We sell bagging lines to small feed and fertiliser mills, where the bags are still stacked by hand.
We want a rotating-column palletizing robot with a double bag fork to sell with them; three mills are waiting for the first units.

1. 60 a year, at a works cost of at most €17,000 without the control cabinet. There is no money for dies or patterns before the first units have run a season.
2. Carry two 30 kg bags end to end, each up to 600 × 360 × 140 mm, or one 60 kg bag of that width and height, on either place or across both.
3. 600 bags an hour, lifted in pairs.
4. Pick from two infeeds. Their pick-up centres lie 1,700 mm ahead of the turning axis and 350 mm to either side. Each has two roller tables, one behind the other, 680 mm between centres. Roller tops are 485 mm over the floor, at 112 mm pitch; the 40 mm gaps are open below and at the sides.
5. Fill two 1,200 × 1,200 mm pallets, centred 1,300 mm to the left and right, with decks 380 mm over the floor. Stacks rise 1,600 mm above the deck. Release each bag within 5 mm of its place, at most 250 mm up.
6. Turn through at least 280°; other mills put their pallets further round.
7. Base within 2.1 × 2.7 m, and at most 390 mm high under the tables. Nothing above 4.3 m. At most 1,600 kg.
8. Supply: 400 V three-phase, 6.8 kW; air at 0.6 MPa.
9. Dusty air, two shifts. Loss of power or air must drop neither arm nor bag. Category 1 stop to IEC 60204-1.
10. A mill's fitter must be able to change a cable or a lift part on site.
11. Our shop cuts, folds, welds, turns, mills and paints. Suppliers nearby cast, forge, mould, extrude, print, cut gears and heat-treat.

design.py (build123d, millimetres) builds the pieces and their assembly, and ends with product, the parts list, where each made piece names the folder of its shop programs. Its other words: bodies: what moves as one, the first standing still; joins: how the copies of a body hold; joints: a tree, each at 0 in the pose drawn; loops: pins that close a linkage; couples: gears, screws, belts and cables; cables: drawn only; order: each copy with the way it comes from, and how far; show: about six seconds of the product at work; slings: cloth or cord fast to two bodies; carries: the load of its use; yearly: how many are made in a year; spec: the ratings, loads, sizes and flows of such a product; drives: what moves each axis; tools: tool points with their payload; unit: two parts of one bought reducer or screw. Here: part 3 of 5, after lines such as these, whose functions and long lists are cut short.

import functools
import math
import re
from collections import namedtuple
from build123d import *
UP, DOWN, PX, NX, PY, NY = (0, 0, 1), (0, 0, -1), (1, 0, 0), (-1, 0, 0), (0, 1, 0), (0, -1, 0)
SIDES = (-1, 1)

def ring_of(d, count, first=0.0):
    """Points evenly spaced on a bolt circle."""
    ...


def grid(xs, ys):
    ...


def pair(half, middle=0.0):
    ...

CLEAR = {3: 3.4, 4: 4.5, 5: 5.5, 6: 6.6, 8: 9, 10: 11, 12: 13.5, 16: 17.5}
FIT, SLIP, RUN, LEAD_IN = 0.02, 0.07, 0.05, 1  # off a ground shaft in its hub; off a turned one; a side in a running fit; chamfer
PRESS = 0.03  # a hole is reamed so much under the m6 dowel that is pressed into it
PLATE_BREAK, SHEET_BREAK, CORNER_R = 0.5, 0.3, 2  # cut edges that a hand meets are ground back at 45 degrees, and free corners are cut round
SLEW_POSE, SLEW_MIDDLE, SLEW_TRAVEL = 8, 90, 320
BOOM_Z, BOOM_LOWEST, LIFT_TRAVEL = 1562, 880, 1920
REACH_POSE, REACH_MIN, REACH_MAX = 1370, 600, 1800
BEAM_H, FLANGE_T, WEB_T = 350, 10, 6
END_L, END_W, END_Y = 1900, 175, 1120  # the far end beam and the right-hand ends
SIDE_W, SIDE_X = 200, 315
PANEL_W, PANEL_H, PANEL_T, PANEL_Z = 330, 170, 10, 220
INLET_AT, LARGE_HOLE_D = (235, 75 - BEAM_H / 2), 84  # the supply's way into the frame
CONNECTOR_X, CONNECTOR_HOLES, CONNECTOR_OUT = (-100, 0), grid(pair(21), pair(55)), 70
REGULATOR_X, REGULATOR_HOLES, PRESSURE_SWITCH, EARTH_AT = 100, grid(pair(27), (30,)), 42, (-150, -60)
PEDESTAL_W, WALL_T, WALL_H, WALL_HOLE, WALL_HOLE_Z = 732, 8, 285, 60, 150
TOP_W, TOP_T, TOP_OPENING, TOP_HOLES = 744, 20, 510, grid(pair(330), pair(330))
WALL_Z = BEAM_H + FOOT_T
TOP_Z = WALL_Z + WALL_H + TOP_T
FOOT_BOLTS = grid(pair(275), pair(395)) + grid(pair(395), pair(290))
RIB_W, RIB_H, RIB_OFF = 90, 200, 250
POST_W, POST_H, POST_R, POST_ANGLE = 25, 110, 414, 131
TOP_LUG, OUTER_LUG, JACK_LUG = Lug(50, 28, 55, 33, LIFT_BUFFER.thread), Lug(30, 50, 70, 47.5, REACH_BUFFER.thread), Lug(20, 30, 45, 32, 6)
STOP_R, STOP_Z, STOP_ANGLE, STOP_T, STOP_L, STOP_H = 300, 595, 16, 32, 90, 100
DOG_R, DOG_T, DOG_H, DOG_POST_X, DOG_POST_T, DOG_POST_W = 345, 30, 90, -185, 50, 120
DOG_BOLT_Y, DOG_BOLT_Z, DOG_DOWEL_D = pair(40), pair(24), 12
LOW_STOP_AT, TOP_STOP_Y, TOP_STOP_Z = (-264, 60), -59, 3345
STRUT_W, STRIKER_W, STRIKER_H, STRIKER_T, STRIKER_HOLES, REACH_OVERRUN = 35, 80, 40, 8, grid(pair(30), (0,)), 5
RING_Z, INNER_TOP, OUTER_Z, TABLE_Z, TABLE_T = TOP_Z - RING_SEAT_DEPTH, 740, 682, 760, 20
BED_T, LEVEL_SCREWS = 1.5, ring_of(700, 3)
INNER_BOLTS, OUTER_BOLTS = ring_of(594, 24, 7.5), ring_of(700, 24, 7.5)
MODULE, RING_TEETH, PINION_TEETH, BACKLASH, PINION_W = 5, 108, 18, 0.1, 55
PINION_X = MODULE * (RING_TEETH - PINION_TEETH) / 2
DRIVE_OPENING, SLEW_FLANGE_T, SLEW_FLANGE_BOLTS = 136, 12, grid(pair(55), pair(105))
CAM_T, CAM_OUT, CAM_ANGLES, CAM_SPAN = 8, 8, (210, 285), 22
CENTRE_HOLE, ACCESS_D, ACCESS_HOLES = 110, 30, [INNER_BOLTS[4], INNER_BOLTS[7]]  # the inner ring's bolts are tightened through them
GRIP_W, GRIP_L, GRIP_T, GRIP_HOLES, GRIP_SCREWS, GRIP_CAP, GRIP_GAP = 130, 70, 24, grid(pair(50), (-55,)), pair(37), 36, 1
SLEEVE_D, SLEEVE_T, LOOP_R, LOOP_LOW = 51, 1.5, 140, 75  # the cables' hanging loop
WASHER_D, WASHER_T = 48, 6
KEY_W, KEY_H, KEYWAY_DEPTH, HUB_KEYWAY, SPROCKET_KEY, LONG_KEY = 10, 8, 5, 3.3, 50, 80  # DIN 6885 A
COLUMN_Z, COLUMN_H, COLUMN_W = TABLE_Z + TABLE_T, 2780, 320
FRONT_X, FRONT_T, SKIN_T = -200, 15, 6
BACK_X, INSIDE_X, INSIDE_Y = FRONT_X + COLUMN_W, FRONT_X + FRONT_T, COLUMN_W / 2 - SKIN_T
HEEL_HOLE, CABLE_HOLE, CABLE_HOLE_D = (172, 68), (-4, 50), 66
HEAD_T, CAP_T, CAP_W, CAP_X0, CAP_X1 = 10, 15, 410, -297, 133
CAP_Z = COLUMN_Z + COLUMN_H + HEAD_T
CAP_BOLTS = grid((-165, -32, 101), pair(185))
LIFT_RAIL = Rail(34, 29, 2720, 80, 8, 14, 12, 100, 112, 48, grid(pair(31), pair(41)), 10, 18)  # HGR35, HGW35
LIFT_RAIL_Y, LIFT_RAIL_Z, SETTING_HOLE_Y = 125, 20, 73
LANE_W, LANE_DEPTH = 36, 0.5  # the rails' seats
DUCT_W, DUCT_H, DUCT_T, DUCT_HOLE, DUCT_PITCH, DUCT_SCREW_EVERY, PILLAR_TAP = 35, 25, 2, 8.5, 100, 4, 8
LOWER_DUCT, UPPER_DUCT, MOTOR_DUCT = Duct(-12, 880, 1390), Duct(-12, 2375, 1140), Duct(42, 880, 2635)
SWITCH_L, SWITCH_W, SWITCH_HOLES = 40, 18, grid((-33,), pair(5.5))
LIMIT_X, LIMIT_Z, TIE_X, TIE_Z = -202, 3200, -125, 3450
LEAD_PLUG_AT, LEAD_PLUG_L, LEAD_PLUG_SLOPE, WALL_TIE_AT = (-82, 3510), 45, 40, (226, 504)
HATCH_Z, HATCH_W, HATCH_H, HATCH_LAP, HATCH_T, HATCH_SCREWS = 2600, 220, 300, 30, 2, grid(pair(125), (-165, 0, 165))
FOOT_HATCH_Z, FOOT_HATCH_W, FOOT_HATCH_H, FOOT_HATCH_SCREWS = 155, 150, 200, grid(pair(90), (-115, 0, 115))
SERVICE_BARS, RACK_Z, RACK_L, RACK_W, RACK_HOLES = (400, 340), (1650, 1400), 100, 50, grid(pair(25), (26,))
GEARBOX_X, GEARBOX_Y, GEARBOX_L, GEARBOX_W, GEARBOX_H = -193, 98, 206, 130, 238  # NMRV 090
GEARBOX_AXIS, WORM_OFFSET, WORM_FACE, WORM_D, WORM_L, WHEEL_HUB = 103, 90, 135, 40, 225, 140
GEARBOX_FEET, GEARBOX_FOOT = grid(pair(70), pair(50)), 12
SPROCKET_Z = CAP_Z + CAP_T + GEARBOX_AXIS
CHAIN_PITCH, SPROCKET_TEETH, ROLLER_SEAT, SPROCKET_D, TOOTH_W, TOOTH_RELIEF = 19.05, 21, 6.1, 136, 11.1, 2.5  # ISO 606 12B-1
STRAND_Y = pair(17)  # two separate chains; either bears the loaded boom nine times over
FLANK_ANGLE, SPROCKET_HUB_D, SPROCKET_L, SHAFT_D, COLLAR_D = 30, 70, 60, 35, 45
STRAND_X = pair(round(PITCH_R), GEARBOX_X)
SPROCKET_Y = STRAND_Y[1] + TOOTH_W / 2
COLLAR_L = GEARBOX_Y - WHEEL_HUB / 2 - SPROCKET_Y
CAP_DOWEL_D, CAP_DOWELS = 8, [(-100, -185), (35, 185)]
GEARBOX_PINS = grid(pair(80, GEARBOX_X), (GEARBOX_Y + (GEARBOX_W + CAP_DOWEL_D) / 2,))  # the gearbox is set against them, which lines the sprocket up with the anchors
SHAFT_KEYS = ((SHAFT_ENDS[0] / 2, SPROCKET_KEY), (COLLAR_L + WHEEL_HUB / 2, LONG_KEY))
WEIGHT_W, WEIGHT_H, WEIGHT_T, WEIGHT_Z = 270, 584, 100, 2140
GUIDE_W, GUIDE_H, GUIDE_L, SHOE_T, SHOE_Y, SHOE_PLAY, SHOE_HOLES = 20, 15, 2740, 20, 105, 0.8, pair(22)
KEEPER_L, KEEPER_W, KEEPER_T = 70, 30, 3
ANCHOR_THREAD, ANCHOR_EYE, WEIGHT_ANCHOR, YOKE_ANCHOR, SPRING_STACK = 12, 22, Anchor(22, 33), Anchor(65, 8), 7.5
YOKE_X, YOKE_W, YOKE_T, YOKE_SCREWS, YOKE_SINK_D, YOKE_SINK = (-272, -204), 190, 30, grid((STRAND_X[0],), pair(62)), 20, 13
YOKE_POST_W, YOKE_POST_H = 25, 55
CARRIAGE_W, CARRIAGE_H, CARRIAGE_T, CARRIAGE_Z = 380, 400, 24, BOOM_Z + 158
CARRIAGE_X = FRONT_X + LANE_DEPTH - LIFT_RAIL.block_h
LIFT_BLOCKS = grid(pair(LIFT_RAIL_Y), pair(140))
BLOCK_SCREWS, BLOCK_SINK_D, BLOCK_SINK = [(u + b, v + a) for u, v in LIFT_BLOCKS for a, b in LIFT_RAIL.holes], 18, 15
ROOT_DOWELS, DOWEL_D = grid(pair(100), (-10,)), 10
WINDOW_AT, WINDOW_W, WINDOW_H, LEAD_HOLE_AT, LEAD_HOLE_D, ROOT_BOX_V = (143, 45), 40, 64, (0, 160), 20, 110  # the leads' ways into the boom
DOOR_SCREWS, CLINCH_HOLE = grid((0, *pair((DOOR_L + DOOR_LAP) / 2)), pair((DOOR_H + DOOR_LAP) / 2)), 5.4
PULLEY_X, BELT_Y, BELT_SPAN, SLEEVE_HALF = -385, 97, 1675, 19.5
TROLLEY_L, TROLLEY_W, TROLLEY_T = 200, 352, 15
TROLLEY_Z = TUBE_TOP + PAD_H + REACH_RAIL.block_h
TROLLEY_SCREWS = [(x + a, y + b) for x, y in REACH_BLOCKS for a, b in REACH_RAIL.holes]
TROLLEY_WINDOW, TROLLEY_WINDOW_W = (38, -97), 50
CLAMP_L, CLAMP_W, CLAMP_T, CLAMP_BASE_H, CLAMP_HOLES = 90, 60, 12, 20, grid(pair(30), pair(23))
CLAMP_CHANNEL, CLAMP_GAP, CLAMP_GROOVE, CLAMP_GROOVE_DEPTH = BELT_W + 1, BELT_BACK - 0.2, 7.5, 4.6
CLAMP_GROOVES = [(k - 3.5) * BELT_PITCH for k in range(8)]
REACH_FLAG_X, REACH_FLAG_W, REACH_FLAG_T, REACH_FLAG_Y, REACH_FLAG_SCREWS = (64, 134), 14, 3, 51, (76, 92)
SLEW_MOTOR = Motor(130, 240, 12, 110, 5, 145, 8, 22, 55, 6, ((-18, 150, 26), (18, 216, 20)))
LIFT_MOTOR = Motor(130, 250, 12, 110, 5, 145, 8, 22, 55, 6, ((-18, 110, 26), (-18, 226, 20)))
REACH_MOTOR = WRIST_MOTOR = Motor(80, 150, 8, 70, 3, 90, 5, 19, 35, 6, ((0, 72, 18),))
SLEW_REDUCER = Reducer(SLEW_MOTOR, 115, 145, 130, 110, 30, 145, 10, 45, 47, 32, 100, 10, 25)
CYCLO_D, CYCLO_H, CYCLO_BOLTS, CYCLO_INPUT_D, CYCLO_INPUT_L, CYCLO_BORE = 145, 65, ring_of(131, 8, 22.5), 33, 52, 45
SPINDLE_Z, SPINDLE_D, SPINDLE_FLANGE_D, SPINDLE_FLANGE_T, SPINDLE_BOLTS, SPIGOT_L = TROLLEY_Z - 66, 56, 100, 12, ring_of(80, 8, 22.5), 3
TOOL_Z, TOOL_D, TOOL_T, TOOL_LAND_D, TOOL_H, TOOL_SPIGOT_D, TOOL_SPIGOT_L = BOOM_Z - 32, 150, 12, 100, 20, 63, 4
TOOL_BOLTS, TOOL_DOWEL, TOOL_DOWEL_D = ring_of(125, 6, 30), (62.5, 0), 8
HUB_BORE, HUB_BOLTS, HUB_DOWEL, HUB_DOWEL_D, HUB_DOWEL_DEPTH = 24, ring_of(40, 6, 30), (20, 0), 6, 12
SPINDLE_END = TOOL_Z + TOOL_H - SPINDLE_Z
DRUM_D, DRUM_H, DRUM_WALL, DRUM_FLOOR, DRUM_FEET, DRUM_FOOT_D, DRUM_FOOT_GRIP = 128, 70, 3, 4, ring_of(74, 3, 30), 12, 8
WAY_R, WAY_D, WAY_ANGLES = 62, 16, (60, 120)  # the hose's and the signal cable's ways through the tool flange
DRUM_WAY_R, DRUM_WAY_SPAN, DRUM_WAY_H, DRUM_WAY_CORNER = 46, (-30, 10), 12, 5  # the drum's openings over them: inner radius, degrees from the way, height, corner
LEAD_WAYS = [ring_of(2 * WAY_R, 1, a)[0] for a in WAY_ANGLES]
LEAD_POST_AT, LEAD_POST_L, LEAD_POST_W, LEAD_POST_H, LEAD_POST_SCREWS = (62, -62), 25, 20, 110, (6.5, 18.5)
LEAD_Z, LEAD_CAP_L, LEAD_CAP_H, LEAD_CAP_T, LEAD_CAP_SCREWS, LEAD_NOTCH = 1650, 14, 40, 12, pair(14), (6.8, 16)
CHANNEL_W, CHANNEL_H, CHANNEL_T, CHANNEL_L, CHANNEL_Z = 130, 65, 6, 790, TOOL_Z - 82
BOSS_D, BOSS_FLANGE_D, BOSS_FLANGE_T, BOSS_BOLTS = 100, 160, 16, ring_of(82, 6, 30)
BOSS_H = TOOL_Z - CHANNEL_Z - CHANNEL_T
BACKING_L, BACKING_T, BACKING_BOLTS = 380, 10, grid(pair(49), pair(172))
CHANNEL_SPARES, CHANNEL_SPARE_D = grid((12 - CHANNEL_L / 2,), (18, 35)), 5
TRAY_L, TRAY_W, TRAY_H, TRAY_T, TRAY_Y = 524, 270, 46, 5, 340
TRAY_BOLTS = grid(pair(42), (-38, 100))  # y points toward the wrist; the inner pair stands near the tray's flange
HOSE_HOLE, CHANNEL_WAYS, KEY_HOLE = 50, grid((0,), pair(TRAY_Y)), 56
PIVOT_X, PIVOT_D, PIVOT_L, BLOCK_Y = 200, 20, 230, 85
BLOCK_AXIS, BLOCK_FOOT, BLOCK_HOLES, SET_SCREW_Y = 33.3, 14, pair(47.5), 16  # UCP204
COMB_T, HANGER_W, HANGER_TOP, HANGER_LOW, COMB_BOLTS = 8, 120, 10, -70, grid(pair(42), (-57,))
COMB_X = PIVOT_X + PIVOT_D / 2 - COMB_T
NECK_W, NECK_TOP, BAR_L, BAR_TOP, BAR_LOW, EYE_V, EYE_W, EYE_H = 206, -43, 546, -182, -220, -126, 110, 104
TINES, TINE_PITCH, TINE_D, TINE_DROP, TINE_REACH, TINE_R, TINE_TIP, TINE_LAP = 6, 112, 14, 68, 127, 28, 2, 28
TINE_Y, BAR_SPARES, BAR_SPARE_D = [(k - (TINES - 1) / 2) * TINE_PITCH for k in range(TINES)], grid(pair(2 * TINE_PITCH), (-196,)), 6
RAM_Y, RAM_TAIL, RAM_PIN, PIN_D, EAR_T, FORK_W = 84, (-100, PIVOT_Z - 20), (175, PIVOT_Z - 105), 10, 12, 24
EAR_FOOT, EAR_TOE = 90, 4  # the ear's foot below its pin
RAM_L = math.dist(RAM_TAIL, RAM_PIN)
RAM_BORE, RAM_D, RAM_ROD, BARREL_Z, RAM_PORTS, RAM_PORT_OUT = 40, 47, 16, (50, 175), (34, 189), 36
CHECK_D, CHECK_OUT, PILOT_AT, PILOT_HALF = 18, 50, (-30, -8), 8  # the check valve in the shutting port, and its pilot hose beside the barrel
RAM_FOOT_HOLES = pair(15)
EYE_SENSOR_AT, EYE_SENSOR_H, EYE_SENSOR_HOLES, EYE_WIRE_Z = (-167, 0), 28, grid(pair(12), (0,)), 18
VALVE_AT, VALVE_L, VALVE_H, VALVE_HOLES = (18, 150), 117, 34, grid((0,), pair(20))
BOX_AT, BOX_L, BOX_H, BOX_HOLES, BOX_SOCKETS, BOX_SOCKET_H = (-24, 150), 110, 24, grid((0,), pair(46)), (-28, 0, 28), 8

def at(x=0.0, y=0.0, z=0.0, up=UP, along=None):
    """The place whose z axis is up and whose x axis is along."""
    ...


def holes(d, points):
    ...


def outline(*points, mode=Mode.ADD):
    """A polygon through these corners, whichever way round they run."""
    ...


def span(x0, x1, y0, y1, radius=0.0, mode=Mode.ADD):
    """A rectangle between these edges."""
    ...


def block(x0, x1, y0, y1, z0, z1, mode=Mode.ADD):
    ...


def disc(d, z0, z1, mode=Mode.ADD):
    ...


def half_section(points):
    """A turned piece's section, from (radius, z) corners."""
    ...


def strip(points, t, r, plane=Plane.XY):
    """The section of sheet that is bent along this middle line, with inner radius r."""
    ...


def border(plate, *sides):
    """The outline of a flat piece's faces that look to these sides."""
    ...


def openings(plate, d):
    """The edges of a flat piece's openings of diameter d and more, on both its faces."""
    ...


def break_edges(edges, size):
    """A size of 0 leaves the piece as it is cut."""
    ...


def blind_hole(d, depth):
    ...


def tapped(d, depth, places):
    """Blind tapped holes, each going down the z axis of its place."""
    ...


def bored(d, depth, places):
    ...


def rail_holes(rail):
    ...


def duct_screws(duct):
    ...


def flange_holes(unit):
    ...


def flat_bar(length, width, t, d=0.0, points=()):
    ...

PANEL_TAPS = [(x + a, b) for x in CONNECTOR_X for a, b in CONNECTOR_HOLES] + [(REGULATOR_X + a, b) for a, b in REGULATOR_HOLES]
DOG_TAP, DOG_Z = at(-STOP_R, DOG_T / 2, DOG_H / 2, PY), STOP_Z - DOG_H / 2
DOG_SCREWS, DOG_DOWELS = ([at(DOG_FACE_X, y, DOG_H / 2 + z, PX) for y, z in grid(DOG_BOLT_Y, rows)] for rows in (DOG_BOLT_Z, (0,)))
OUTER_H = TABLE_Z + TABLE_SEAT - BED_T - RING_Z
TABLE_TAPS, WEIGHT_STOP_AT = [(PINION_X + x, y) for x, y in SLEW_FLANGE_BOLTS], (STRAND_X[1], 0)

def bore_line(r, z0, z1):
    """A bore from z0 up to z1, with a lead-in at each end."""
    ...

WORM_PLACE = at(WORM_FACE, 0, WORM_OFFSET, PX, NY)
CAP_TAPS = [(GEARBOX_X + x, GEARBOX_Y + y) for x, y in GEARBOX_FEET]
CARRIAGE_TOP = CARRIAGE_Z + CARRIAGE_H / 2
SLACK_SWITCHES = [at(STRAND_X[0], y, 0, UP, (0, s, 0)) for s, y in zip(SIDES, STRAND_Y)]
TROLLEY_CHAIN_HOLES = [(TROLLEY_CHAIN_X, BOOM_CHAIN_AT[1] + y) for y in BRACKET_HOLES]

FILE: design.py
CLAMP_TAPS, FLAG_TAPS = [(x, BELT_Y + y) for x, y in CLAMP_HOLES], grid(REACH_FLAG_SCREWS, (REACH_FLAG_Y,))
LEAD_POST_HOLES = [(LEAD_POST_AT[0] + x, LEAD_POST_AT[1]) for x in LEAD_POST_SCREWS]
STRIKERS = [at(s * TROLLEY_L / 2, 0, TROLLEY_T / 2, (s, 0, 0)) for s in SIDES]
STRIKER_TAPS = (6, 14, [edge * Pos(*hole) for edge in STRIKERS for hole in STRIKER_HOLES])


def make_trolley_plate():
    with BuildPart() as plate:
        with BuildSketch():
            RectangleRounded(TROLLEY_L, TROLLEY_W, 4)
            span(*pair(TROLLEY_WINDOW_W / 2, TROLLEY_WINDOW[0]), *pair(TROLLEY_WINDOW_W / 2 - 3, TROLLEY_WINDOW[1]), 10, Mode.SUBTRACT)
            holes(WRIST_MOTOR.pilot, [(0, 0)])
            holes(CLEAR[6], TROLLEY_SCREWS + CYCLO_BOLTS)
            holes(CLEAR[5], TROLLEY_CHAIN_HOLES + LEAD_POST_HOLES)
            holes(5, flange_holes(WRIST_MOTOR) + CLAMP_TAPS + FLAG_TAPS)
        extrude(amount=TROLLEY_T)
        tapped(*STRIKER_TAPS)
    return plate.part


def make_reach_flag():
    """Passes under the reach switch, and is set in its slots to trip it before the inner buffer."""
    with BuildPart() as flag:
        with BuildSketch():
            span(*REACH_FLAG_X, *pair(REACH_FLAG_W / 2), 2)
            with Locations(*grid(REACH_FLAG_SCREWS, (0,))):
                SlotCenterToCenter(6, CLEAR[5], mode=Mode.SUBTRACT)
        extrude(amount=REACH_FLAG_T)
    return flag.part

def make_clamp_base():
    return flat_bar(CLAMP_L, CLAMP_W, CLAMP_BASE_H, CLEAR[5], CLAMP_HOLES)


def make_clamp_plate():
    """Its teeth engage the belt's, and its screws squeeze the belt's back."""
    with BuildPart() as plate:
        with BuildSketch():
            Rectangle(CLAMP_L, CLAMP_W)
            holes(CLEAR[5], CLAMP_HOLES)
        extrude(amount=CLAMP_T)
        block(*pair(CLAMP_L), *pair(CLAMP_CHANNEL / 2), 0, CLAMP_GAP, Mode.SUBTRACT)
        for x in CLAMP_GROOVES:
            block(*pair(CLAMP_GROOVE / 2, x), *pair(CLAMP_W), 0, CLAMP_GROOVE_DEPTH, Mode.SUBTRACT)
    return plate.part


def spigot_line(d, z, length):
    """A spigot that slips into a bore of diameter d, from its root at z to its chamfered tip."""
    r, tip = (d - SLIP) / 2, z + length
    return [(r, z), (r, tip - math.copysign(0.5, length)), (r - 0.5, tip)]


SPINDLE_LINE = [*spigot_line(HUB_BORE, SPINDLE_END, -SPIGOT_L)[::-1], (SPINDLE_D / 2, SPINDLE_END), (SPINDLE_D / 2, -SPINDLE_FLANGE_T - 3), (SPINDLE_D / 2 + 3, -SPINDLE_FLANGE_T),
                (SPINDLE_FLANGE_D / 2, -SPINDLE_FLANGE_T), (SPINDLE_FLANGE_D / 2, 0), *spigot_line(CYCLO_BORE, 0, SPIGOT_L)]
HUB_TAPS, HUB_DOWEL_AT = (8, 19, [at(x, y, SPINDLE_END, DOWN) for x, y in HUB_BOLTS]), at(*HUB_DOWEL, SPINDLE_END, DOWN)


def make_wrist_spindle():
    """The tool flange is drawn onto its end by six screws, centred by a spigot and clocked by a dowel."""
    dowel_hole = blind_hole(HUB_DOWEL_D - PRESS, HUB_DOWEL_DEPTH)
    with BuildPart() as spindle:
        revolve(half_section([(0, SPINDLE_END - SPIGOT_L), *SPINDLE_LINE, (0, SPIGOT_L)]), Axis.Z)
        bored(CLEAR[8], SPINDLE_FLANGE_T, [at(x, y) for x, y in SPINDLE_BOLTS])
        with Locations(HUB_DOWEL_AT):
            add(dowel_hole, mode=Mode.SUBTRACT)
        tapped(*HUB_TAPS)
    return spindle.part


TOOL_LINE = [*spigot_line(TOOL_SPIGOT_D, 0, -TOOL_SPIGOT_L)[::-1], (TOOL_D / 2, 0), (TOOL_D / 2, TOOL_T), (TOOL_LAND_D / 2 + 3, TOOL_T), (TOOL_LAND_D / 2, TOOL_H)]
DRUM_TAPS = (4, 11, [at(x, y, TOOL_H) for x, y in DRUM_FEET])


def make_tool_flange():
    with BuildPart() as flange:
        revolve(half_section([*TOOL_LINE, *bore_line(HUB_BORE / 2, -TOOL_SPIGOT_L, TOOL_H)[::-1]]), Axis.Z)
        bored(CLEAR[8], TOOL_H + TOOL_SPIGOT_L, [at(x, y, TOOL_H) for x, y in HUB_BOLTS])
        bored(HUB_DOWEL_D, TOOL_H + TOOL_SPIGOT_L, [at(*HUB_DOWEL, TOOL_H)])
        bored(CLEAR[10], TOOL_T, [at(x, y, TOOL_T) for x, y in TOOL_BOLTS])
        bored(TOOL_DOWEL_D, TOOL_T, [at(*TOOL_DOWEL, TOOL_T)])
        bored(WAY_D, TOOL_T, [at(x, y, TOOL_T) for x, y in LEAD_WAYS])
        tapped(*DRUM_TAPS)
    return flange.part


def make_wrist_drum():
    """Turns with the gripper, and holds three slack turns of hose and signal cable round the spindle; over the wrist's range they open to a radius of 56 mm and close to 40."""
    r, foot = DRUM_D / 2, BOOM_Z - TOOL_Z - TOOL_H
    with BuildPart() as drum:
        revolve(half_section([(SPINDLE_D / 2 + 1, 0), (r, 0), (r, DRUM_H), (r - DRUM_WALL, DRUM_H), (r - DRUM_WALL, DRUM_FLOOR), (SPINDLE_D / 2 + 1, DRUM_FLOOR)]), Axis.Z)
        fillet(drum.edges().group_by(Axis.Z)[-1], 0.4 * DRUM_WALL)
        with BuildSketch() as ways:  # the leads' ways out, through the floor and square through the wall
            for angle in WAY_ANGLES:
                outline((0, 0), *(ring_of(2 * DRUM_D, 1, angle + side)[0] for side in DRUM_WAY_SPAN))
            Circle(DRUM_WAY_R, mode=Mode.SUBTRACT)
            fillet(ways.vertices(), DRUM_WAY_CORNER)
        extrude(amount=DRUM_WAY_H, mode=Mode.SUBTRACT)
        with Locations(*DRUM_FEET):
            disc(DRUM_FOOT_D, -foot, 0)
        with Locations(*((x, y, DRUM_FLOOR) for x, y in DRUM_FEET)):
            CounterBoreHole(CLEAR[4] / 2, 4, DRUM_FLOOR + foot - DRUM_FOOT_GRIP, DRUM_FLOOR + foot)
    return drum.part


LEAD_POST_TAPS = (5, 13, [at(x) for x in LEAD_POST_SCREWS])
LEAD_CAP_HOLES = [at(LEAD_POST_L, 0, LEAD_Z - TROLLEY_Z + z, PX) for z in LEAD_CAP_SCREWS]


def make_lead_post():
    """Hangs under the trolley, and holds hose and signal cable where they enter the drum."""
    with BuildPart() as post:
        block(0, LEAD_POST_L, *pair(LEAD_POST_W / 2), -LEAD_POST_H, 0)
        tapped(*LEAD_POST_TAPS)
        bored(CLEAR[4], LEAD_POST_L, LEAD_CAP_HOLES)
    return post.part


LEAD_CAP_TAPS = [at(0, y, LEAD_CAP_T / 2, PX) for y in LEAD_CAP_SCREWS]


def make_lead_cap():
    with BuildPart() as cap:
        with BuildSketch():
            span(-LEAD_CAP_L, 0, *pair(LEAD_CAP_H / 2))
            span(*pair(LEAD_NOTCH[0]), *pair(LEAD_NOTCH[1] / 2), 2, Mode.SUBTRACT)
        extrude(amount=LEAD_CAP_T)
        bored(4, LEAD_CAP_L, LEAD_CAP_TAPS)
    return cap.part


# ---------------------------------------------------------------- gripper

BOSS_LINE = [(BOSS_D / 2, -BOSS_H), (BOSS_D / 2, -BOSS_FLANGE_T), (BOSS_FLANGE_D / 2, -BOSS_FLANGE_T), (BOSS_FLANGE_D / 2, -2), (BOSS_FLANGE_D / 2 - 2, 0)]
BOSS_TAPS = (8, 22, [at(x, y, -BOSS_H, DOWN) for x, y in BOSS_BOLTS])


def make_gripper_boss():
    with BuildPart() as boss:
        revolve(half_section([*BOSS_LINE, *bore_line(TOOL_SPIGOT_D / 2, -BOSS_H, 0)[::-1]]), Axis.Z)
        bored(10, BOSS_FLANGE_T, [at(x, y) for x, y in TOOL_BOLTS])
        bored(TOOL_DOWEL_D - PRESS, BOSS_FLANGE_T, [at(*TOOL_DOWEL)])
        bored(WAY_D, BOSS_FLANGE_T, [at(x, y) for x, y in LEAD_WAYS])
        tapped(*BOSS_TAPS)
    return boss.part


CHANNEL_BOLTS = [(x, s * (TRAY_Y - y)) for s in SIDES for x, y in TRAY_BOLTS]
CHANNEL_TAPS = [(x + a, s * y + b) for (x, y), spots in ((VALVE_AT, VALVE_HOLES), (BOX_AT, BOX_HOLES)) for a, b in spots for s in SIDES]
WIRE_HOLES, WIRE_HOLE_D = [at(s * CHANNEL_W / 2, s * TRAY_Y, EYE_WIRE_Z, (s, 0, 0)) for s in SIDES], 8
FLANGE_SPARES = [at(-CHANNEL_W / 2, y, z, NX) for y, z in CHANNEL_SPARES]
CHANNEL_HALF = [(CHANNEL_W / 2, 0), (CHANNEL_W / 2, CHANNEL_H), (CHANNEL_W / 2 - CHANNEL_T, CHANNEL_H), (CHANNEL_W / 2 - CHANNEL_T, CHANNEL_T)]
CHANNEL_LINE = CHANNEL_HALF + [(-x, z) for x, z in CHANNEL_HALF[::-1]]


def make_gripper_channel(edge_break=SHEET_BREAK):
    with BuildPart() as channel:
        with BuildSketch(Plane.XZ):
            outline(*CHANNEL_LINE)
        extrude(amount=CHANNEL_L / 2, both=True)
        break_edges(border(channel, DOWN, PX, NX).filter_by(Plane.XZ), edge_break)
        for d, points in ((CLEAR[8], BOSS_BOLTS + BACKING_BOLTS + CHANNEL_BOLTS), (4, CHANNEL_TAPS), (HOSE_HOLE, CHANNEL_WAYS), (KEY_HOLE, [(0, 0)])):
            bored(d, CHANNEL_T, [at(x, y, CHANNEL_T) for x, y in points])
        bored(WIRE_HOLE_D, CHANNEL_T, WIRE_HOLES)
        bored(CHANNEL_SPARE_D, CHANNEL_T, FLANGE_SPARES)
    return channel.part


def make_backing_plate(edge_break=PLATE_BREAK):
    """The channel stands on it with both flanges, from tray to tray; the boss's screws bear on steel, and clamp the web without bending it."""
    with BuildPart() as plate:
        with BuildSketch():
            RectangleRounded(CHANNEL_W, BACKING_L, 6)
            holes(KEY_HOLE, [(0, 0)])
            holes(CLEAR[8], BOSS_BOLTS)
            holes(8, BACKING_BOLTS)
            holes(BACKING_T, [(x, y) for x, y in CHANNEL_TAPS if abs(y) < BACKING_L / 2])
        extrude(amount=BACKING_T)
        break_edges(border(plate, DOWN), edge_break)
    return plate.part


TRAY_LINE = [(s * (TRAY_W - TRAY_T) / 2, z) for s, z in ((-1, -TRAY_H), (-1, -TRAY_T / 2), (1, -TRAY_T / 2), (1, -TRAY_H))]
TRAY_R = 5
TRAY_TAPS = [(EYE_SENSOR_AT[0] + x, EYE_SENSOR_AT[1] + y) for x, y in EYE_SENSOR_HOLES]
TRAY_HOLES = (
    (CLEAR[8], TRAY_BOLTS + [(s * (RAM_TAIL[0] + x), s * RAM_Y) for s in SIDES for x in RAM_FOOT_HOLES]),
    (CLEAR[10], [(s * PIVOT_X + x, y) for s in SIDES for x, y in grid(BLOCK_HOLES, pair(BLOCK_Y))]),
    (HOSE_HOLE, [(0, 0)]),
    (12, [EYE_SENSOR_AT]),
)


def make_gripper_tray(edge_break=SHEET_BREAK):
    with BuildPart() as tray:
        extrude(strip(TRAY_LINE, TRAY_T, TRAY_R, Plane.YZ), TRAY_L / 2, both=True)
        break_edges(border(tray, PX, NX) + tray.edges().filter_by(Axis.X).group_by(Axis.Z)[0], edge_break)
        for d, points in (*TRAY_HOLES, (3, TRAY_TAPS)):
            bored(d, TRAY_T, [at(x, y) for x, y in points])
    return tray.part


def insert_section(play):
    bore = 0 if play else PIVOT_D / 2
    return [(bore, -13), (16 + play, -13), (16 + play, -7 - play), (21 + play, -7 - play), (21 + play, 7 + play), (16 + play, 7 + play), (16 + play, SET_SCREW_Y + 5), (bore, SET_SCREW_Y + 5)]


def make_pillow_block():
    with BuildPart() as room:
        revolve(half_section(insert_section(RUN)), Axis.Z)
    with BuildPart() as housing:
        with BuildSketch():
            RectangleRounded(127, 38, 8)
            holes(12, grid(BLOCK_HOLES, (0,)))
        extrude(amount=BLOCK_FOOT)
        with BuildSketch(Plane.XZ):
            span(-33, 33, 0, BLOCK_AXIS)
            with Locations((0, BLOCK_AXIS)):
                Circle(33)
        extrude(amount=12, both=True)
        with Locations(at(0, 0, BLOCK_AXIS, PY)):
            add(room.part, mode=Mode.SUBTRACT)
            disc(32 + 2 * RUN, -20, 20, Mode.SUBTRACT)
    return housing.part


INSERT_SET = at(16, 0, SET_SCREW_Y, PX)


def make_pillow_ring():
    with BuildPart() as ring:
        revolve(half_section(insert_section(0)), Axis.Z)
        bored(6, 8, [INSERT_SET])
    return ring.part


def make_pivot_shaft():
    with BuildPart() as shaft:
        disc(PIVOT_D, *pair(PIVOT_L / 2))
    return shaft.part


def make_comb_hanger():
    with BuildPart() as hanger:
        with BuildSketch():
            span(*pair(HANGER_W / 2), HANGER_LOW, HANGER_TOP, 8)
            holes(CLEAR[8], COMB_BOLTS)
        extrude(amount=COMB_T)
    return hanger.part


def make_comb_plate(edge_break=PLATE_BREAK):
    """Its origin is level with the pivot. The tines lie in its slots and against its ends, flush outside, and are welded along both faces."""
    with BuildPart() as comb:
        with BuildSketch() as face:
            span(*pair(NECK_W / 2), BAR_TOP, NECK_TOP)
            span(*pair(BAR_L / 2), BAR_LOW, BAR_TOP)
            fillet(face.vertices().filter_by(lambda v: abs(v.X) < BAR_L / 2 - 1), 16)
            fillet(face.vertices().filter_by(lambda v: abs(v.X) > BAR_L / 2 - 1 and v.Y > BAR_LOW + 1), 8)
            with Locations((0, EYE_V)):
                RectangleRounded(EYE_W, EYE_H, 46, mode=Mode.SUBTRACT)
            with Locations(*grid(TINE_Y[1:-1], (BAR_LOW,))):
                RectangleRounded(TINE_D + 0.2, 2 * TINE_LAP, TINE_TIP, mode=Mode.SUBTRACT)
            holes(8, COMB_BOLTS)
            holes(BAR_SPARE_D, BAR_SPARES)
        extrude(amount=COMB_T)
        outside = border(comb, UP, DOWN).filter_by(lambda e: e.center().Y > BAR_TOP - 1 or all(abs(e.center().X - y) > TINE_D for y in TINE_Y[1:-1]))
        break_edges(outside + openings(comb, EYE_H), edge_break)
    return comb.part


def make_tine():
    with BuildPart() as tine:
        with BuildLine(Plane.XZ):
            FilletPolyline((0, TINE_LAP), (0, -TINE_DROP), (-TINE_REACH, -TINE_DROP), radius=TINE_R)
        with BuildSketch(Plane.XY.offset(TINE_LAP)):
            Circle(TINE_D / 2)
        sweep()
        chamfer([face.edge() for face in tine.faces().filter_by(GeomType.PLANE)], TINE_TIP)
    return tine.part


def make_comb_ear():
    """Its origin is the pin of the cylinder's fork. Its foot tapers down the inside of the comb's leg, so that the weld ends on the wide bar."""
    reach = COMB_X - RAM_PIN[0]
    with BuildPart() as ear:
        with BuildSketch():
            Circle(13)
            span(0, reach, -13, 13)
            outline((reach - 12, -13), (reach - EAR_TOE, -EAR_FOOT), (reach, -EAR_FOOT), (reach, 24), (reach - 12, 13))
            holes(PIN_D, [(0, 0)])
        extrude(amount=EAR_T)
    return ear.part


# A cylinder's origin is its tail pin, which lies along x; the rod points to +z and the ports to -x.

def port(z):
    """The hose's fitting, which holds the meter-out throttle, with the pilot hose's end on its side"""
    with Locations(at(0, 0, z, NX)):
        disc(12, RAM_BORE / 2, RAM_PORT_OUT)
    block(*pair(5, PILOT_AT[0]), *pair(5, PILOT_AT[1]), *pair(PILOT_HALF, z))


def make_cylinder_tail():
    with BuildPart() as cap:
        disc(RAM_D, 18, BARREL_Z[0])
        chamfer(cap.edges().filter_by(GeomType.CIRCLE), 1.5)
        block(*pair(EAR_T / 2), -12, 12, 0, 18)
        with Locations(at(up=PX)):
            disc(24, *pair(EAR_T / 2))
            disc(PIN_D, *pair(EAR_T), Mode.SUBTRACT)
        port(RAM_PORTS[0])
        with Locations(at(0, 0, RAM_PORTS[0], PY)):  # the end lock: a sprung pin that latches the drawn-in piston until this end gets air
            disc(20, RAM_BORE / 2 - 1, RAM_PORT_OUT)
    return cap.part


REED_Z = BARREL_Z[0] + 22


def make_cylinder_barrel():
    with BuildPart() as barrel:
        disc(RAM_D - 2, *BARREL_Z)
        block(-RAM_D / 2 - 6, 0, -4, 4, *pair(12, REED_Z))  # reed switch
        disc(RAM_BORE, *BARREL_Z, Mode.SUBTRACT)
    return barrel.part


def make_cylinder_head():
    with BuildPart() as cap:
        disc(RAM_D, BARREL_Z[1], BARREL_Z[1] + 28)
        chamfer(cap.edges().filter_by(GeomType.CIRCLE), 1.5)
        disc(30, BARREL_Z[1], BARREL_Z[1] + 43)
        port(RAM_PORTS[1])
        with Locations(at(0, 0, RAM_PORTS[1], NX)):  # the pilot check: shuts the air in if the supply fails or a hose splits
            disc(CHECK_D, 26, CHECK_OUT)
        with Locations((8 - CHECK_OUT, 0, RAM_PORTS[1])):  # its vent button, reached through the comb's eye
            disc(8, 0, CHECK_D / 2 + 5)
        disc(RAM_ROD, 0, RAM_L, Mode.SUBTRACT)
    return cap.part


FORK_L, ROD_THREAD, ROD_NUT_H = 40, 22, 6
ROD_SHOULDER = RAM_L - FORK_L - ROD_NUT_H - 2


def make_piston_rod():
    with BuildPart() as rod:
        disc(RAM_BORE - 2 * RUN, BARREL_Z[0] + 1, BARREL_Z[0] + 46)
        disc(RAM_ROD - RUN, BARREL_Z[0] + 1, ROD_SHOULDER)
        disc(12, ROD_SHOULDER, ROD_SHOULDER + ROD_THREAD)
    return rod.part


def make_rod_nut():
    with BuildPart() as nut:
        hexagon(19, 0, ROD_NUT_H)
        disc(12, 0, ROD_NUT_H, Mode.SUBTRACT)
    return nut.part


def make_rod_fork():
    """Its origin is its pin."""
    with BuildPart() as fork:
        block(*pair(FORK_W / 2), -11, 11, 10 - FORK_L, 0)
        disc(20, -FORK_L, 10 - FORK_L)
        with Locations(at(up=PX)):
            disc(22, *pair(FORK_W / 2))
            disc(PIN_D, *pair(FORK_W), Mode.SUBTRACT)
        block(*pair(EAR_T / 2 + 0.2), -12, 12, -22, 12, Mode.SUBTRACT)
        disc(12, -FORK_L, -20, Mode.SUBTRACT)
    return fork.part


RAM_FOOT_H = CHANNEL_Z - TRAY_T - RAM_TAIL[1]
RAM_FOOT_TAPS = (8, 16, [at(x, 0, RAM_FOOT_H) for x in RAM_FOOT_HOLES])


def make_cylinder_foot():
    """Its origin is its pin, which lies along y."""
    with BuildPart() as foot:
        with BuildSketch(Plane.XZ):
            Circle(12)
            outline((-12, 0), (12, 0), (12, RAM_FOOT_H - 26), (23, RAM_FOOT_H - 20), (23, RAM_FOOT_H), (-23, RAM_FOOT_H), (-23, RAM_FOOT_H - 20), (-12, RAM_FOOT_H - 26))
            holes(PIN_D, [(0, 0)])
        extrude(amount=FORK_W / 2, both=True)
        block(-30, 30, *pair(EAR_T / 2 + 0.2), -20, 20, Mode.SUBTRACT)
        bored(*RAM_FOOT_TAPS)
    return foot.part


CLIP_Z = -FORK_W - 1.25


def make_fork_pin():
    with BuildPart() as pin:
        disc(15, 0, 3)
        disc(PIN_D - RUN, -FORK_W - 4, 0)
        chamfer(pin.edges().sort_by(Axis.Z)[0], LEAD_IN)
        revolve(half_section([(4, CLIP_Z), (6, CLIP_Z), (6, CLIP_Z + 1.05), (4, CLIP_Z + 1.05)]), Axis.Z, mode=Mode.SUBTRACT)
    return pin.part


def make_bag_sensor():
    with BuildPart() as sensor:
        with BuildSketch():
            RectangleRounded(34, 20, 3)
            holes(CLEAR[3], EYE_SENSOR_HOLES)
        extrude(amount=EYE_SENSOR_H)
        disc(10, -2, EYE_SENSOR_H + 4)  # lens below, lamp above
    return sensor.part


def make_air_valve():
    with BuildPart() as valve:
        block(-13, 13, *pair(VALVE_L / 2), 0, VALVE_H)
        block(-14, 14, 28, 50, 2, VALVE_H + 12)  # solenoid and plug
        bored(CLEAR[4], VALVE_H, [at(x, y, VALVE_H) for x, y in VALVE_HOLES])
    return valve.part


def make_signal_box():
    with BuildPart() as box:
        with BuildSketch():
            RectangleRounded(30, BOX_L, 4)
            holes(CLEAR[4], BOX_HOLES)
        extrude(amount=BOX_H)
        with Locations(*grid((0,), BOX_SOCKETS)):
            disc(12, BOX_H, BOX_H + BOX_SOCKET_H)
    return box.part


# ---------------------------------------------------------------- standard fasteners

ACROSS_FLATS = {6: 10, 8: 13, 10: 16, 12: 18, 16: 24}
SOCKET = {3: 2.5, 4: 3, 5: 4, 6: 5, 8: 6, 10: 8, 12: 10, 16: 14}
CAP_HEAD = {3: 5.5, 4: 7, 5: 8.5, 6: 10, 8: 13, 10: 16, 12: 18, 16: 24}
HEX_HEAD = {6: 4, 8: 5.3, 10: 6.4, 12: 7.5, 16: 10}
NUT_H = {6: 5.2, 8: 6.8, 10: 8.4, 12: 10.8, 16: 14.8}
WASHER = {8: (8.4, 16, 1.6), 12: (13, 24, 2.5)}


def hexagon(across, z0, z1, mode=Mode.ADD):
    corners = ring_of(across / math.cos(math.pi / 6), 6)
    extrude(Face(Wire.make_polygon([(x, y, z0) for x, y in corners])), z1 - z0, dir=UP, mode=mode)


@functools.cache
def standard(name):
    """A fastener by its standard and size, such as ISO4762 M8x30."""
    kind, size = name.split()
    d, length = (*map(int, re.findall(r"\d+", size)), 0)[:2]
    with BuildPart() as part:
        if kind == "CLINCH":
            disc(7.9, 0, 2)
            disc(CLINCH_HOLE, -0.9, 0)
            disc(d, -0.9, 2, Mode.SUBTRACT)
        elif kind in ("ISO4032", "ISO7040"):
            hexagon(ACROSS_FLATS[d], 0, NUT_H[d])
            if kind == "ISO7040":
                disc(0.94 * ACROSS_FLATS[d], 0, NUT_H[d] + 0.3 * d)
            disc(d, 0, 2 * d, Mode.SUBTRACT)
        elif kind == "ISO7089":
            disc(WASHER[d][1], 0, WASHER[d][2])
            disc(WASHER[d][0], 0, WASHER[d][2], Mode.SUBTRACT)
        elif kind == "DIN6799":
            disc(2 * d, 0, 1)
            disc(d, 0, 1, Mode.SUBTRACT)
            block(0, d, *pair(0.41 * d), 0, 1, Mode.SUBTRACT)
        elif kind == "ISO2338":
            disc(d, 0, length)
            chamfer(part.edges().filter_by(GeomType.CIRCLE), 0.1 * d)
        else:
            disc(d, -length, 0)
        if kind == "ISO4762":
            disc(CAP_HEAD[d], 0, d)
            hexagon(SOCKET[d], 0.45 * d, d, Mode.SUBTRACT)
        elif kind == "ISO4017":
            hexagon(ACROSS_FLATS[d], 0, HEX_HEAD[d])
        elif kind == "ISO7380":
            revolve(half_section([(0, 0), (0.95 * d, 0), (0.95 * d, 0.1 * d), (0.75 * d, 0.38 * d), (0.42 * d, 0.55 * d), (0, 0.55 * d)]), Axis.Z)
            hexagon(0.6 * d, 0.2 * d, d, Mode.SUBTRACT)
        elif kind == "ISO4026":
            hexagon(d / 2, -d / 2, 0, Mode.SUBTRACT)
    return part.part


# ---------------------------------------------------------------- where each copy stands, and on which body

COLUMN = Rot(0, 0, SLEW_POSE)
TROLLEY = COLUMN * Pos(-REACH_POSE, 0, 0)
GRIPPER = TROLLEY * Rot(0, 0, -SLEW_POSE)
HALF_TURNS, QUARTER_TURNS = [Rot(0, 0, a) for a in (0, 180)], [Rot(0, 0, a) for a in (0, 90, 180, 270)]
COPIES, FASTENERS = {}, {}


def place(name, body, *places):
    """Books copies of a piece on a body, and gives their names."""
    row = COPIES.setdefault(name, [])
    row += [(body, where) for where in places]
    return [f"{name}-{k + 1}" for k in range(len(row) - len(places), len(row))]


def fasten(name, size, body, *places):
    FASTENERS[name] = size
    return place(name, body, *places)


def over(frame, points, z=0.0, up=UP):
    return [frame * at(x, y, z, up) for x, y in points]


def point(frame, x=0.0, y=0.0, z=0.0):
    return [round(v, 3) for v in (frame * Pos(x, y, z)).position]


def way(frame, direction=UP):
    return [round(b - a, 6) + 0.0 for a, b in zip(frame.position, (frame * Pos(*direction)).position)]


def put(copies, direction=None, travel=60):
    """Steps of assembly; without a direction each copy comes down its own z axis."""
    ways = {}
    for copy in copies:
        name, _, number = copy.rpartition("-")
        ways.setdefault(tuple(direction or way(COPIES[name][int(number) - 1][1])), []).append(copy)
    return [{"put": names, "from": list(side), "travel": travel} for side, names in ways.items()]


def singly(copies, direction=None, travel=60):
    return [step for copy in copies for step in put([copy], direction, travel)]


def led_in(copies, *moves):
    """Copies that go in round a corner; the moves are counted from their place outward."""
    return [{"put": copies, "path": [[round(length * v, 3) for v in direction] for direction, length in moves]}]


def group(name, steps, direction, travel):
    """What is built aside, and then goes in as one."""
    return [{"group": name, "steps": steps}, {"put": ["@" + name], "from": list(direction), "travel": travel}]


def joined(how, these, those):
    return [[a, b, how] for a in these for b in those]


def paired(how, these, those):
    return [[a, b, how] for a, b in zip(these, those)]


FORWARD, REARWARD, NEAR, FAR = (way(COLUMN, d) for d in (NX, PX, NY, PY))

# Frame and pedestal: MIG fillet welds
end_soles = place("End sole", "base", *(turn * at(0, -END_Y) for turn in HALF_TURNS))
END_WEB = at(0, WEB_T / 2 - END_Y, BEAM_H / 2, NY)
end_webs = place("End web", "base", *(turn * END_WEB for turn in HALF_TURNS))
inlet_grommet = place("Large grommet", "base", END_WEB * Pos(*INLET_AT))
end_flanges = place("End flange", "base", *(turn * at(0, -END_Y, BEAM_H - FLANGE_T) for turn in HALF_TURNS))
side_soles = place("Side sole", "base", *(turn * at(SIDE_X) for turn in HALF_TURNS))
side_webs = place("Side web", "base", *(turn * at(SIDE_X - WEB_T / 2, 0, BEAM_H / 2, PX) for turn in HALF_TURNS))
side_flanges = place("Side flange", "base", *(turn * at(SIDE_X, 0, BEAM_H - FLANGE_T) for turn in HALF_TURNS))
PANEL = at(0, WEB_T / 2 - END_Y, PANEL_Z, PY, NX)
panel = place("Connector plate", "base", PANEL)
connectors = place("Base connector", "base", *(PANEL * at(x, 0, PANEL_T) for x in CONNECTOR_X))
regulator = place("Air regulator", "base", PANEL * at(REGULATOR_X, 0, PANEL_T))
panel_screws = fasten("Connector screw", "ISO4762 M5x12", "base", *over(PANEL, PANEL_TAPS, PANEL_T + 5))
earth_lug = place("Earth lug", "base", PANEL * at(*EARTH_AT, PANEL_T))
earth_screw = fasten("Earth screw", "ISO4762 M6x10", "base", PANEL * at(*EARTH_AT, PANEL_T + 1))
foot = place("Pedestal foot", "base", at(z=BEAM_H))
WALL = at(0, WALL_T - PEDESTAL_W / 2, WALL_Z, NY)
walls = place("Pedestal wall", "base", *(turn * WALL for turn in QUARTER_TURNS))
ribs = place("Pedestal rib", "base", *(turn * at(PEDESTAL_W / 2 - WALL_T, y + WALL_T / 2, TOP_Z - TOP_T, NY, NX) for turn in QUARTER_TURNS for y in pair(RIB_OFF)))
top = place("Pedestal top", "base", at(z=TOP_Z - TOP_T))
foot_bolts = fasten("Pedestal bolt", "ISO4017 M16x60", "base", *over(Pos(), FOOT_BOLTS, BEAM_H - FLANGE_T, DOWN))
foot_nuts = fasten("Pedestal nut", "ISO4032 M16", "base", *over(Pos(), FOOT_BOLTS, WALL_Z))
grommet = place("Grommet", "base", WALL * Pos(0, WALL_HOLE_Z))
POST = Rot(0, 0, POST_ANGLE) * at(POST_R, 0, TOP_Z, UP, NX)
post = place("Switch post", "base", POST)
post_screw = fasten("Post screw", "ISO4762 M8x35", "base", POST * at(0, 0, -TOP_T, DOWN))


def switch_at(body, frame):
    return place("Proximity switch", body, frame), fasten("Switch screw", "ISO4762 M3x25", body, *over(frame, SWITCH_HOLES, SWITCH_W))


def buffer_on(name, body, frame, lug):
    return place(name, body, frame * at(lug.t / 2, 0, lug.hole, PX))


slew_switch, slew_switch_screws = switch_at("base", POST * Pos(-SWITCH_HOLES[0][0], 0, POST_H))
slew_lug = place("Slew stop", "base", at(0, (PEDESTAL_W - STOP_L) / 2 - WALL_T, TOP_Z - TOP_T - STOP_H / 2))
wall_tie = place("Wall tie mount", "base", at(-PEDESTAL_W / 2, *WALL_TIE_AT, NX))

# Slew
inner_ring = place("Slewing ring inner", "base", at(z=RING_Z))
outer_ring = place("Slewing ring outer", "column", COLUMN * at(z=RING_Z))
inner_bolts = fasten("Inner ring bolt", "ISO4762 M16x90", "base", *over(Pos(), INNER_BOLTS, INNER_TOP))
table = place("Turntable", "column", COLUMN * at(z=TABLE_Z))
bedding = place("Ring bedding", "column", COLUMN * at(z=RING_Z + OUTER_H))
level_screws = fasten("Levelling screw", "ISO4026 M10x16", "column", *over(COLUMN, LEVEL_SCREWS, RING_Z + OUTER_H + 16))
CAMS = [COLUMN * Rot(0, 0, a) * at(z=COLUMN_Z) for a in CAM_ANGLES]
cams = place("Switch cam", "column", *CAMS)
on_cam = lambda x, y: any(abs(math.degrees(math.atan2(y, x)) % 360 - a) < CAM_SPAN / 2 for a in CAM_ANGLES)
outer_bolts = fasten("Outer ring bolt", "ISO4762 M16x50", "column", *(COLUMN * at(x, y, COLUMN_Z + CAM_T * on_cam(x, y)) for x, y in OUTER_BOLTS))
access_plugs = place("Access plug", "column", *over(COLUMN, ACCESS_HOLES, COLUMN_Z))
DOG = COLUMN * at(z=DOG_Z)
dog_post, dog = place("Dog post", "column", DOG * Pos(DOG_POST_X)), place("Stop dog", "column", DOG)
dog_screws = fasten("Dog screw", "ISO4762 M16x75", "column", *(DOG * screw * Pos(0, 0, DOG_POST_T) for screw in DOG_SCREWS))
dog_dowels = fasten("Dog dowel", f"ISO2338 {DOG_DOWEL_D}x70", "column", *(DOG * dowel * Pos(0, 0, 5 - DOG_T) for dowel in DOG_DOWELS))
slew_buffers = place("Slew buffer", "column", *(COLUMN * at(-STOP_R, s * DOG_T / 2, STOP_Z, (0, s, 0)) for s in SIDES))
loop_sleeve = place("Loop sleeve", "base", Pos())
SLEW_DRIVE = COLUMN * at(PINION_X, 0, COLUMN_Z + SLEW_FLANGE_T)
SLEW_SEAT = SLEW_DRIVE * at(0, 0, SLEW_REDUCER.length, UP, NY)
slew_flange = place("Slew flange", "column", SLEW_DRIVE * Pos(0, 0, -SLEW_FLANGE_T))
slew_reducer = place("Slew reducer", "column", SLEW_DRIVE) + place("Slew reducer sun", "slew rotor", SLEW_SEAT) + place("Slew reducer output", "slew pinion", SLEW_DRIVE)
slew_reducer_screws = fasten("Slew reducer screw", "ISO4762 M10x25", "column", *over(SLEW_DRIVE, flange_holes(SLEW_REDUCER), -SLEW_FLANGE_T, DOWN))
slew_washers = fasten("Slew flange washer", "ISO7089 M12", "column", *over(SLEW_DRIVE, SLEW_FLANGE_BOLTS))
slew_flange_screws = fasten("Slew flange screw", "ISO4762 M12x30", "column", *over(SLEW_DRIVE, SLEW_FLANGE_BOLTS, WASHER[12][2]))
PINION = SLEW_DRIVE * Pos(0, 0, -SLEW_REDUCER.collar_l - PINION_W)
pinion = place("Slew pinion", "slew pinion", PINION)


def clamp_at(body, frame):
    """One end of the hanging loop: the clamp, its screws, its cap and the cap's screws."""
    return (place("Cable clamp", body, frame), fasten("Cable clamp screw", "ISO4762 M6x35", body, *over(frame, GRIP_HOLES, GRIP_T)), place("Clamp cap", body, frame),
            fasten("Clamp cap screw", "ISO4762 M6x50", body, *(frame * at(x, GRIP_CAP, GRIP_T / 2, PY) for x in GRIP_SCREWS)))

def shaft_end(body, face):
    """The washer and screw that draw a hub onto its shaft."""
    return put(place("End washer", body, face), travel=40) + put(fasten("End screw", "ISO4017 M12x30", body, face * Pos(0, 0, WASHER_T)), travel=40)


def motor_at(axis, m, body, seat, screw_l):
    parts = place(f"{axis} motor", body, seat) + place(f"{axis} motor rotor", f"{axis.lower()} rotor", seat)
    screws = fasten(f"{axis} motor screw", f"ISO4762 M{m.screw}x{screw_l}", body, *over(seat, flange_holes(m), m.flange))
    return parts, put(parts, travel=m.shaft_l + 10) + put(screws, travel=m.length)


low_clamp, low_clamp_screws, low_cap, low_cap_screws = clamp_at("base", at(0, -2 * LOOP_R, BEAM_H, DOWN, NX))
top_clamp, top_clamp_screws, top_cap, top_cap_screws = clamp_at("column", COLUMN * at(z=COLUMN_Z))
pinion_end = shaft_end("slew pinion", PINION * at(up=DOWN))
slew_motor, slew_motor_steps = motor_at("Slew", SLEW_MOTOR, "column", SLEW_SEAT, 25)

# Column: MIG fillet welds, straightened
FRONT = COLUMN * at(INSIDE_X, 0, COLUMN_Z, NX, NY)
DUCT_SIDE = COLUMN * at(0, -INSIDE_Y, COLUMN_Z, NY)
front = place("Column front", "column", FRONT)
column_sides = place("Column duct side", "column", DUCT_SIDE) + place("Column plain side", "column", COLUMN * at(0, COLUMN_W / 2, COLUMN_Z, NY))
back = place("Column back", "column", COLUMN * at(BACK_X - SKIN_T, 0, COLUMN_Z, PX))
HATCH = COLUMN * at(BACK_X, 0, HATCH_Z, PX)
hatch, hatch_screws = place("Column hatch", "column", HATCH), fasten("Hatch screw", "ISO7380 M5x8", "column", *over(HATCH, HATCH_SCREWS, HATCH_T))
FOOT_HATCH = COLUMN * at(0, COLUMN_W / 2, COLUMN_Z + FOOT_HATCH_Z, PY)
foot_hatch, foot_hatch_screws = place("Foot hatch", "column", FOOT_HATCH), fasten("Hatch screw", "ISO7380 M5x8", "column", *over(FOOT_HATCH, FOOT_HATCH_SCREWS, HATCH_T))
RACKS = [COLUMN * at(FRONT_X + COLUMN_W / 2, COLUMN_W / 2, z) for z in RACK_Z]
racks = place("Bar rack", "column", *RACKS)
service_bars = [copy for name, hole in zip(("Long service bar", "Short service bar"), RACK_HOLES) for copy in place(name, "column", RACKS[0] * at(*hole, SKIN_T))]
guides = place("Weight guide", "column", *(COLUMN * at(STRAND_X[1], y, COLUMN_Z + (COLUMN_H - GUIDE_L) / 2) for y in pair(INSIDE_Y - GUIDE_H / 2)))
gussets = place("Column gusset", "column", *(COLUMN * at(FRONT_X + (FRONT_T - s * FLANGE_T) / 2, s * COLUMN_W / 2, COLUMN_Z, (s, 0, 0), (0, s, 0)) for s in SIDES))
head = place("Column head", "column", COLUMN * at(z=CAP_Z - HEAD_T))
TOP_STOP = COLUMN * at(FRONT_X, TOP_STOP_Y, TOP_STOP_Z + TOP_LUG.t / 2, NX, DOWN)
top_lug = place("Lift stop", "column", TOP_STOP)
lift_buffers = buffer_on("Lift buffer", "column", TOP_STOP, TOP_LUG) + place("Lift buffer", "column", COLUMN * at(*LOW_STOP_AT, COLUMN_Z))
weight_buffer = place("Weight buffer", "column", COLUMN * at(*WEIGHT_STOP_AT, COLUMN_Z))
ledge = place("Switch ledge", "column", COLUMN * at(FRONT_X, -COLUMN_W / 2, LIMIT_Z - SWITCH_W / 2 - SKIN_T))


def rails_at(axis, rail, body, frames, screw_l):
    spots = [where for frame in frames for where in over(frame, grid(rail_holes(rail), (0,)), rail.h - rail.sink)]
    return put(place(f"{axis} rail", body, *frames)) + put(fasten(f"{axis} rail screw", f"ISO4762 M{rail.screw}x{screw_l}", body, *spots))


lift_rail_steps = rails_at("Lift", LIFT_RAIL, "column", [FRONT * at(u, LIFT_RAIL_Z, FRONT_T - LANE_DEPTH, UP, PY) for u in pair(LIFT_RAIL_Y)], 30)
column_grommets = place("Column grommet", "column", DUCT_SIDE * Pos(*CABLE_HOLE)) + place("Large grommet", "column", DUCT_SIDE * Pos(*HEEL_HOLE))
duct_steps, duct_joins = [], []
for name, duct in (("Lower duct", LOWER_DUCT), ("Upper duct", UPPER_DUCT), ("Motor duct", MOTOR_DUCT)):
    frame, spots = COLUMN * at(duct.x, -COLUMN_W / 2 - DUCT_H, duct.z, PY, UP), grid(duct_screws(duct), (0,))
    trunk, bushes = place(name, "column", frame), place("Duct bush", "column", frame * at(along=NX), frame * at(duct.length))
    duct_joins += joined("clamp", trunk, bushes)
    duct_steps += put(place("Duct pillar", "column", *over(frame, spots, DUCT_H, DOWN)))
    duct_steps += group(name.lower(), put(trunk) + put(bushes[:1], DOWN, 12) + put(bushes[1:], UP, 12), NEAR, 60)
    duct_steps += put(fasten("Duct screw", "ISO7380 M4x8", "column", *over(frame, spots, 0, DOWN)))
lift_switch, lift_switch_screws = switch_at("column", COLUMN * at(LIMIT_X, -COLUMN_W / 2, LIMIT_Z, NY, NX))
tie_mount = place("Tie mount", "column", COLUMN * at(TIE_X, -COLUMN_W / 2, TIE_Z, NY))
LEAD_PLUG = COLUMN * at(LEAD_PLUG_AT[0], -COLUMN_W / 2 - 8, LEAD_PLUG_AT[1]) * Rot(0, 90 - LEAD_PLUG_SLOPE, 0)
lead_plug = place("Lead plug", "column", LEAD_PLUG)

# Lift drive and counterweight
CAP = COLUMN * at(z=CAP_Z)
GEARBOX = COLUMN * at(GEARBOX_X, GEARBOX_Y, SPROCKET_Z)
SHAFT = COLUMN * at(GEARBOX_X, SPROCKET_Y, SPROCKET_Z, PY, UP)
cap = place("Column cap", "column", CAP)
cap_bolts = fasten("Cap bolt", "ISO4017 M12x45", "column", *over(CAP, CAP_BOLTS, CAP_T))
cap_nuts = fasten("Cap nut", "ISO7040 M12", "column", *over(CAP, CAP_BOLTS, -HEAD_T, DOWN))
cap_dowels = fasten("Cap dowel", f"ISO2338 {CAP_DOWEL_D}x24", "column", *over(CAP, CAP_DOWELS, 1 - HEAD_T))
gearbox_pins = fasten("Cap dowel", f"ISO2338 {CAP_DOWEL_D}x24", "column", *over(CAP, GEARBOX_PINS, 1))
gearbox = place("Worm gearbox", "column", GEARBOX) + place("Gearbox worm", "lift rotor", GEARBOX * WORM_PLACE)
gearbox += place("Gearbox wheel", "lift sprocket", GEARBOX * at(up=PY, along=UP)) + place("Gearbox end cap", "column", GEARBOX * at(2 - GEARBOX_L / 2, 0, WORM_OFFSET, NX))
gearbox_screws = fasten("Gearbox screw", "ISO4017 M12x25", "column", *over(CAP, CAP_TAPS, CAP_T + GEARBOX_FOOT))
lift_motor, lift_motor_steps = motor_at("Lift", LIFT_MOTOR, "column", GEARBOX * WORM_PLACE, 25)
key_in = lambda frame, z: frame * at(SHAFT_D / 2 - KEYWAY_DEPTH, 0, z, PX, UP)
lift_shaft = place("Lift shaft", "lift sprocket", SHAFT)
lift_keys = place("Sprocket key", "lift sprocket", key_in(SHAFT, SHAFT_KEYS[0][0])) + place("Long key", "lift sprocket", key_in(SHAFT, SHAFT_KEYS[1][0]))
sprocket = place("Lift sprocket", "lift sprocket", SHAFT * at(up=DOWN))
shaft_ends = shaft_end("lift sprocket", SHAFT * at(0, 0, -SPROCKET_L, DOWN)) + shaft_end("lift sprocket", SHAFT * at(0, 0, COLLAR_L + WHEEL_HUB))
WEIGHT = COLUMN * at(STRAND_X[1], 0, WEIGHT_Z)
weight = place("Counterweight", "counterweight", WEIGHT * at(WEIGHT_T / 2, 0, 0, NX, NY))
SHOES = [WEIGHT * turn * end for turn in HALF_TURNS for end in (at(0, SHOE_Y, WEIGHT_H), at(0, SHOE_Y, 0, DOWN, NX))]
shoes = place("Weight shoe", "counterweight", *SHOES)
keepers = place("Shoe keeper", "counterweight", *(shoe * Pos(0, 0, SHOE_T) for shoe in SHOES))
shoe_screws = fasten("Shoe screw", "ISO4762 M8x40", "counterweight", *(where for shoe in SHOES for where in over(shoe, grid(SHOE_HOLES, (0,)), SHOE_T + KEEPER_T)))


def chain_ends(name, size, body, face):
    """The anchors of both chains, and the steps that close a connecting link on each: its pins from outside, its plate from between the chains."""
    faces, steps = [face * Pos(0, y) for y in STRAND_Y], []
    for s, spot in zip(SIDES, faces):
        link = spot * at(0, 0, size.shoulder + ANCHOR_EYE + CHAIN_PITCH / 2, (0, s, 0), UP)
        steps += put(place("Chain link", body, link), travel=30) + led_in(place("Link plate", body, link), (way(link, DOWN), 5), (FORWARD, 80))
    return faces, place(name, body, *faces), steps


WEIGHT_FACES, weight_anchors, weight_link_steps = chain_ends("Weight anchor", WEIGHT_ANCHOR, "counterweight", WEIGHT * Pos(0, 0, WEIGHT_H))
weight_nuts = fasten("Anchor nut", "ISO4032 M12", "counterweight", *WEIGHT_FACES)

# Carriage and bellows
CARRIAGE = COLUMN * at(CARRIAGE_X, 0, CARRIAGE_Z, NX, NY)
lift_blocks = place("Lift block", "boom", *(CARRIAGE * at(u, v, -LIFT_RAIL.block_h, UP, PY) for u, v in LIFT_BLOCKS))
carriage = place("Carriage plate", "boom", CARRIAGE)
block_screws = fasten("Lift block screw", "ISO4762 M10x25", "boom", *over(CARRIAGE, BLOCK_SCREWS, CARRIAGE_T - BLOCK_SINK))
root_dowels = fasten("Root dowel", f"ISO2338 {DOWEL_D}x35", "boom", *over(CARRIAGE, ROOT_DOWELS, 1))
TOP_EDGE, YOKE_Z = COLUMN * at(z=CARRIAGE_TOP), CARRIAGE_TOP + YOKE_POST_H
root_grommets = place("Window grommet", "boom", CARRIAGE * Pos(*WINDOW_AT)) + place("Lead grommet", "boom", CARRIAGE * Pos(*LEAD_HOLE_AT))
yoke_posts, yoke = place("Yoke post", "boom", *over(TOP_EDGE, YOKE_SCREWS)), place("Chain yoke", "boom", COLUMN * at(z=YOKE_Z))
yoke_screws = fasten("Yoke screw", "ISO4762 M12x90", "boom", *over(COLUMN, YOKE_SCREWS, YOKE_Z + YOKE_T - YOKE_SINK))
YOKE_FACES, yoke_anchors, yoke_link_steps = chain_ends("Yoke anchor", YOKE_ANCHOR, "boom", COLUMN * at(STRAND_X[0], 0, YOKE_Z + YOKE_T))
under_yoke = lambda depth: [face * at(0, 0, -YOKE_T - depth, DOWN) for face in YOKE_FACES]
anchor_springs, anchor_washers = place("Anchor spring", "boom", *under_yoke(0)), fasten("Anchor washer", "ISO7089 M12", "boom", *under_yoke(SPRING_STACK))
anchor_nuts, lock_nuts = (fasten("Anchor nut", "ISO4032 M12", "boom", *under_yoke(SPRING_STACK + WASHER[12][2] + k * NUT_H[12])) for k in (0, 1))
slack_switches = place("Slack switch", "boom", *(TOP_EDGE * switch for switch in SLACK_SWITCHES))
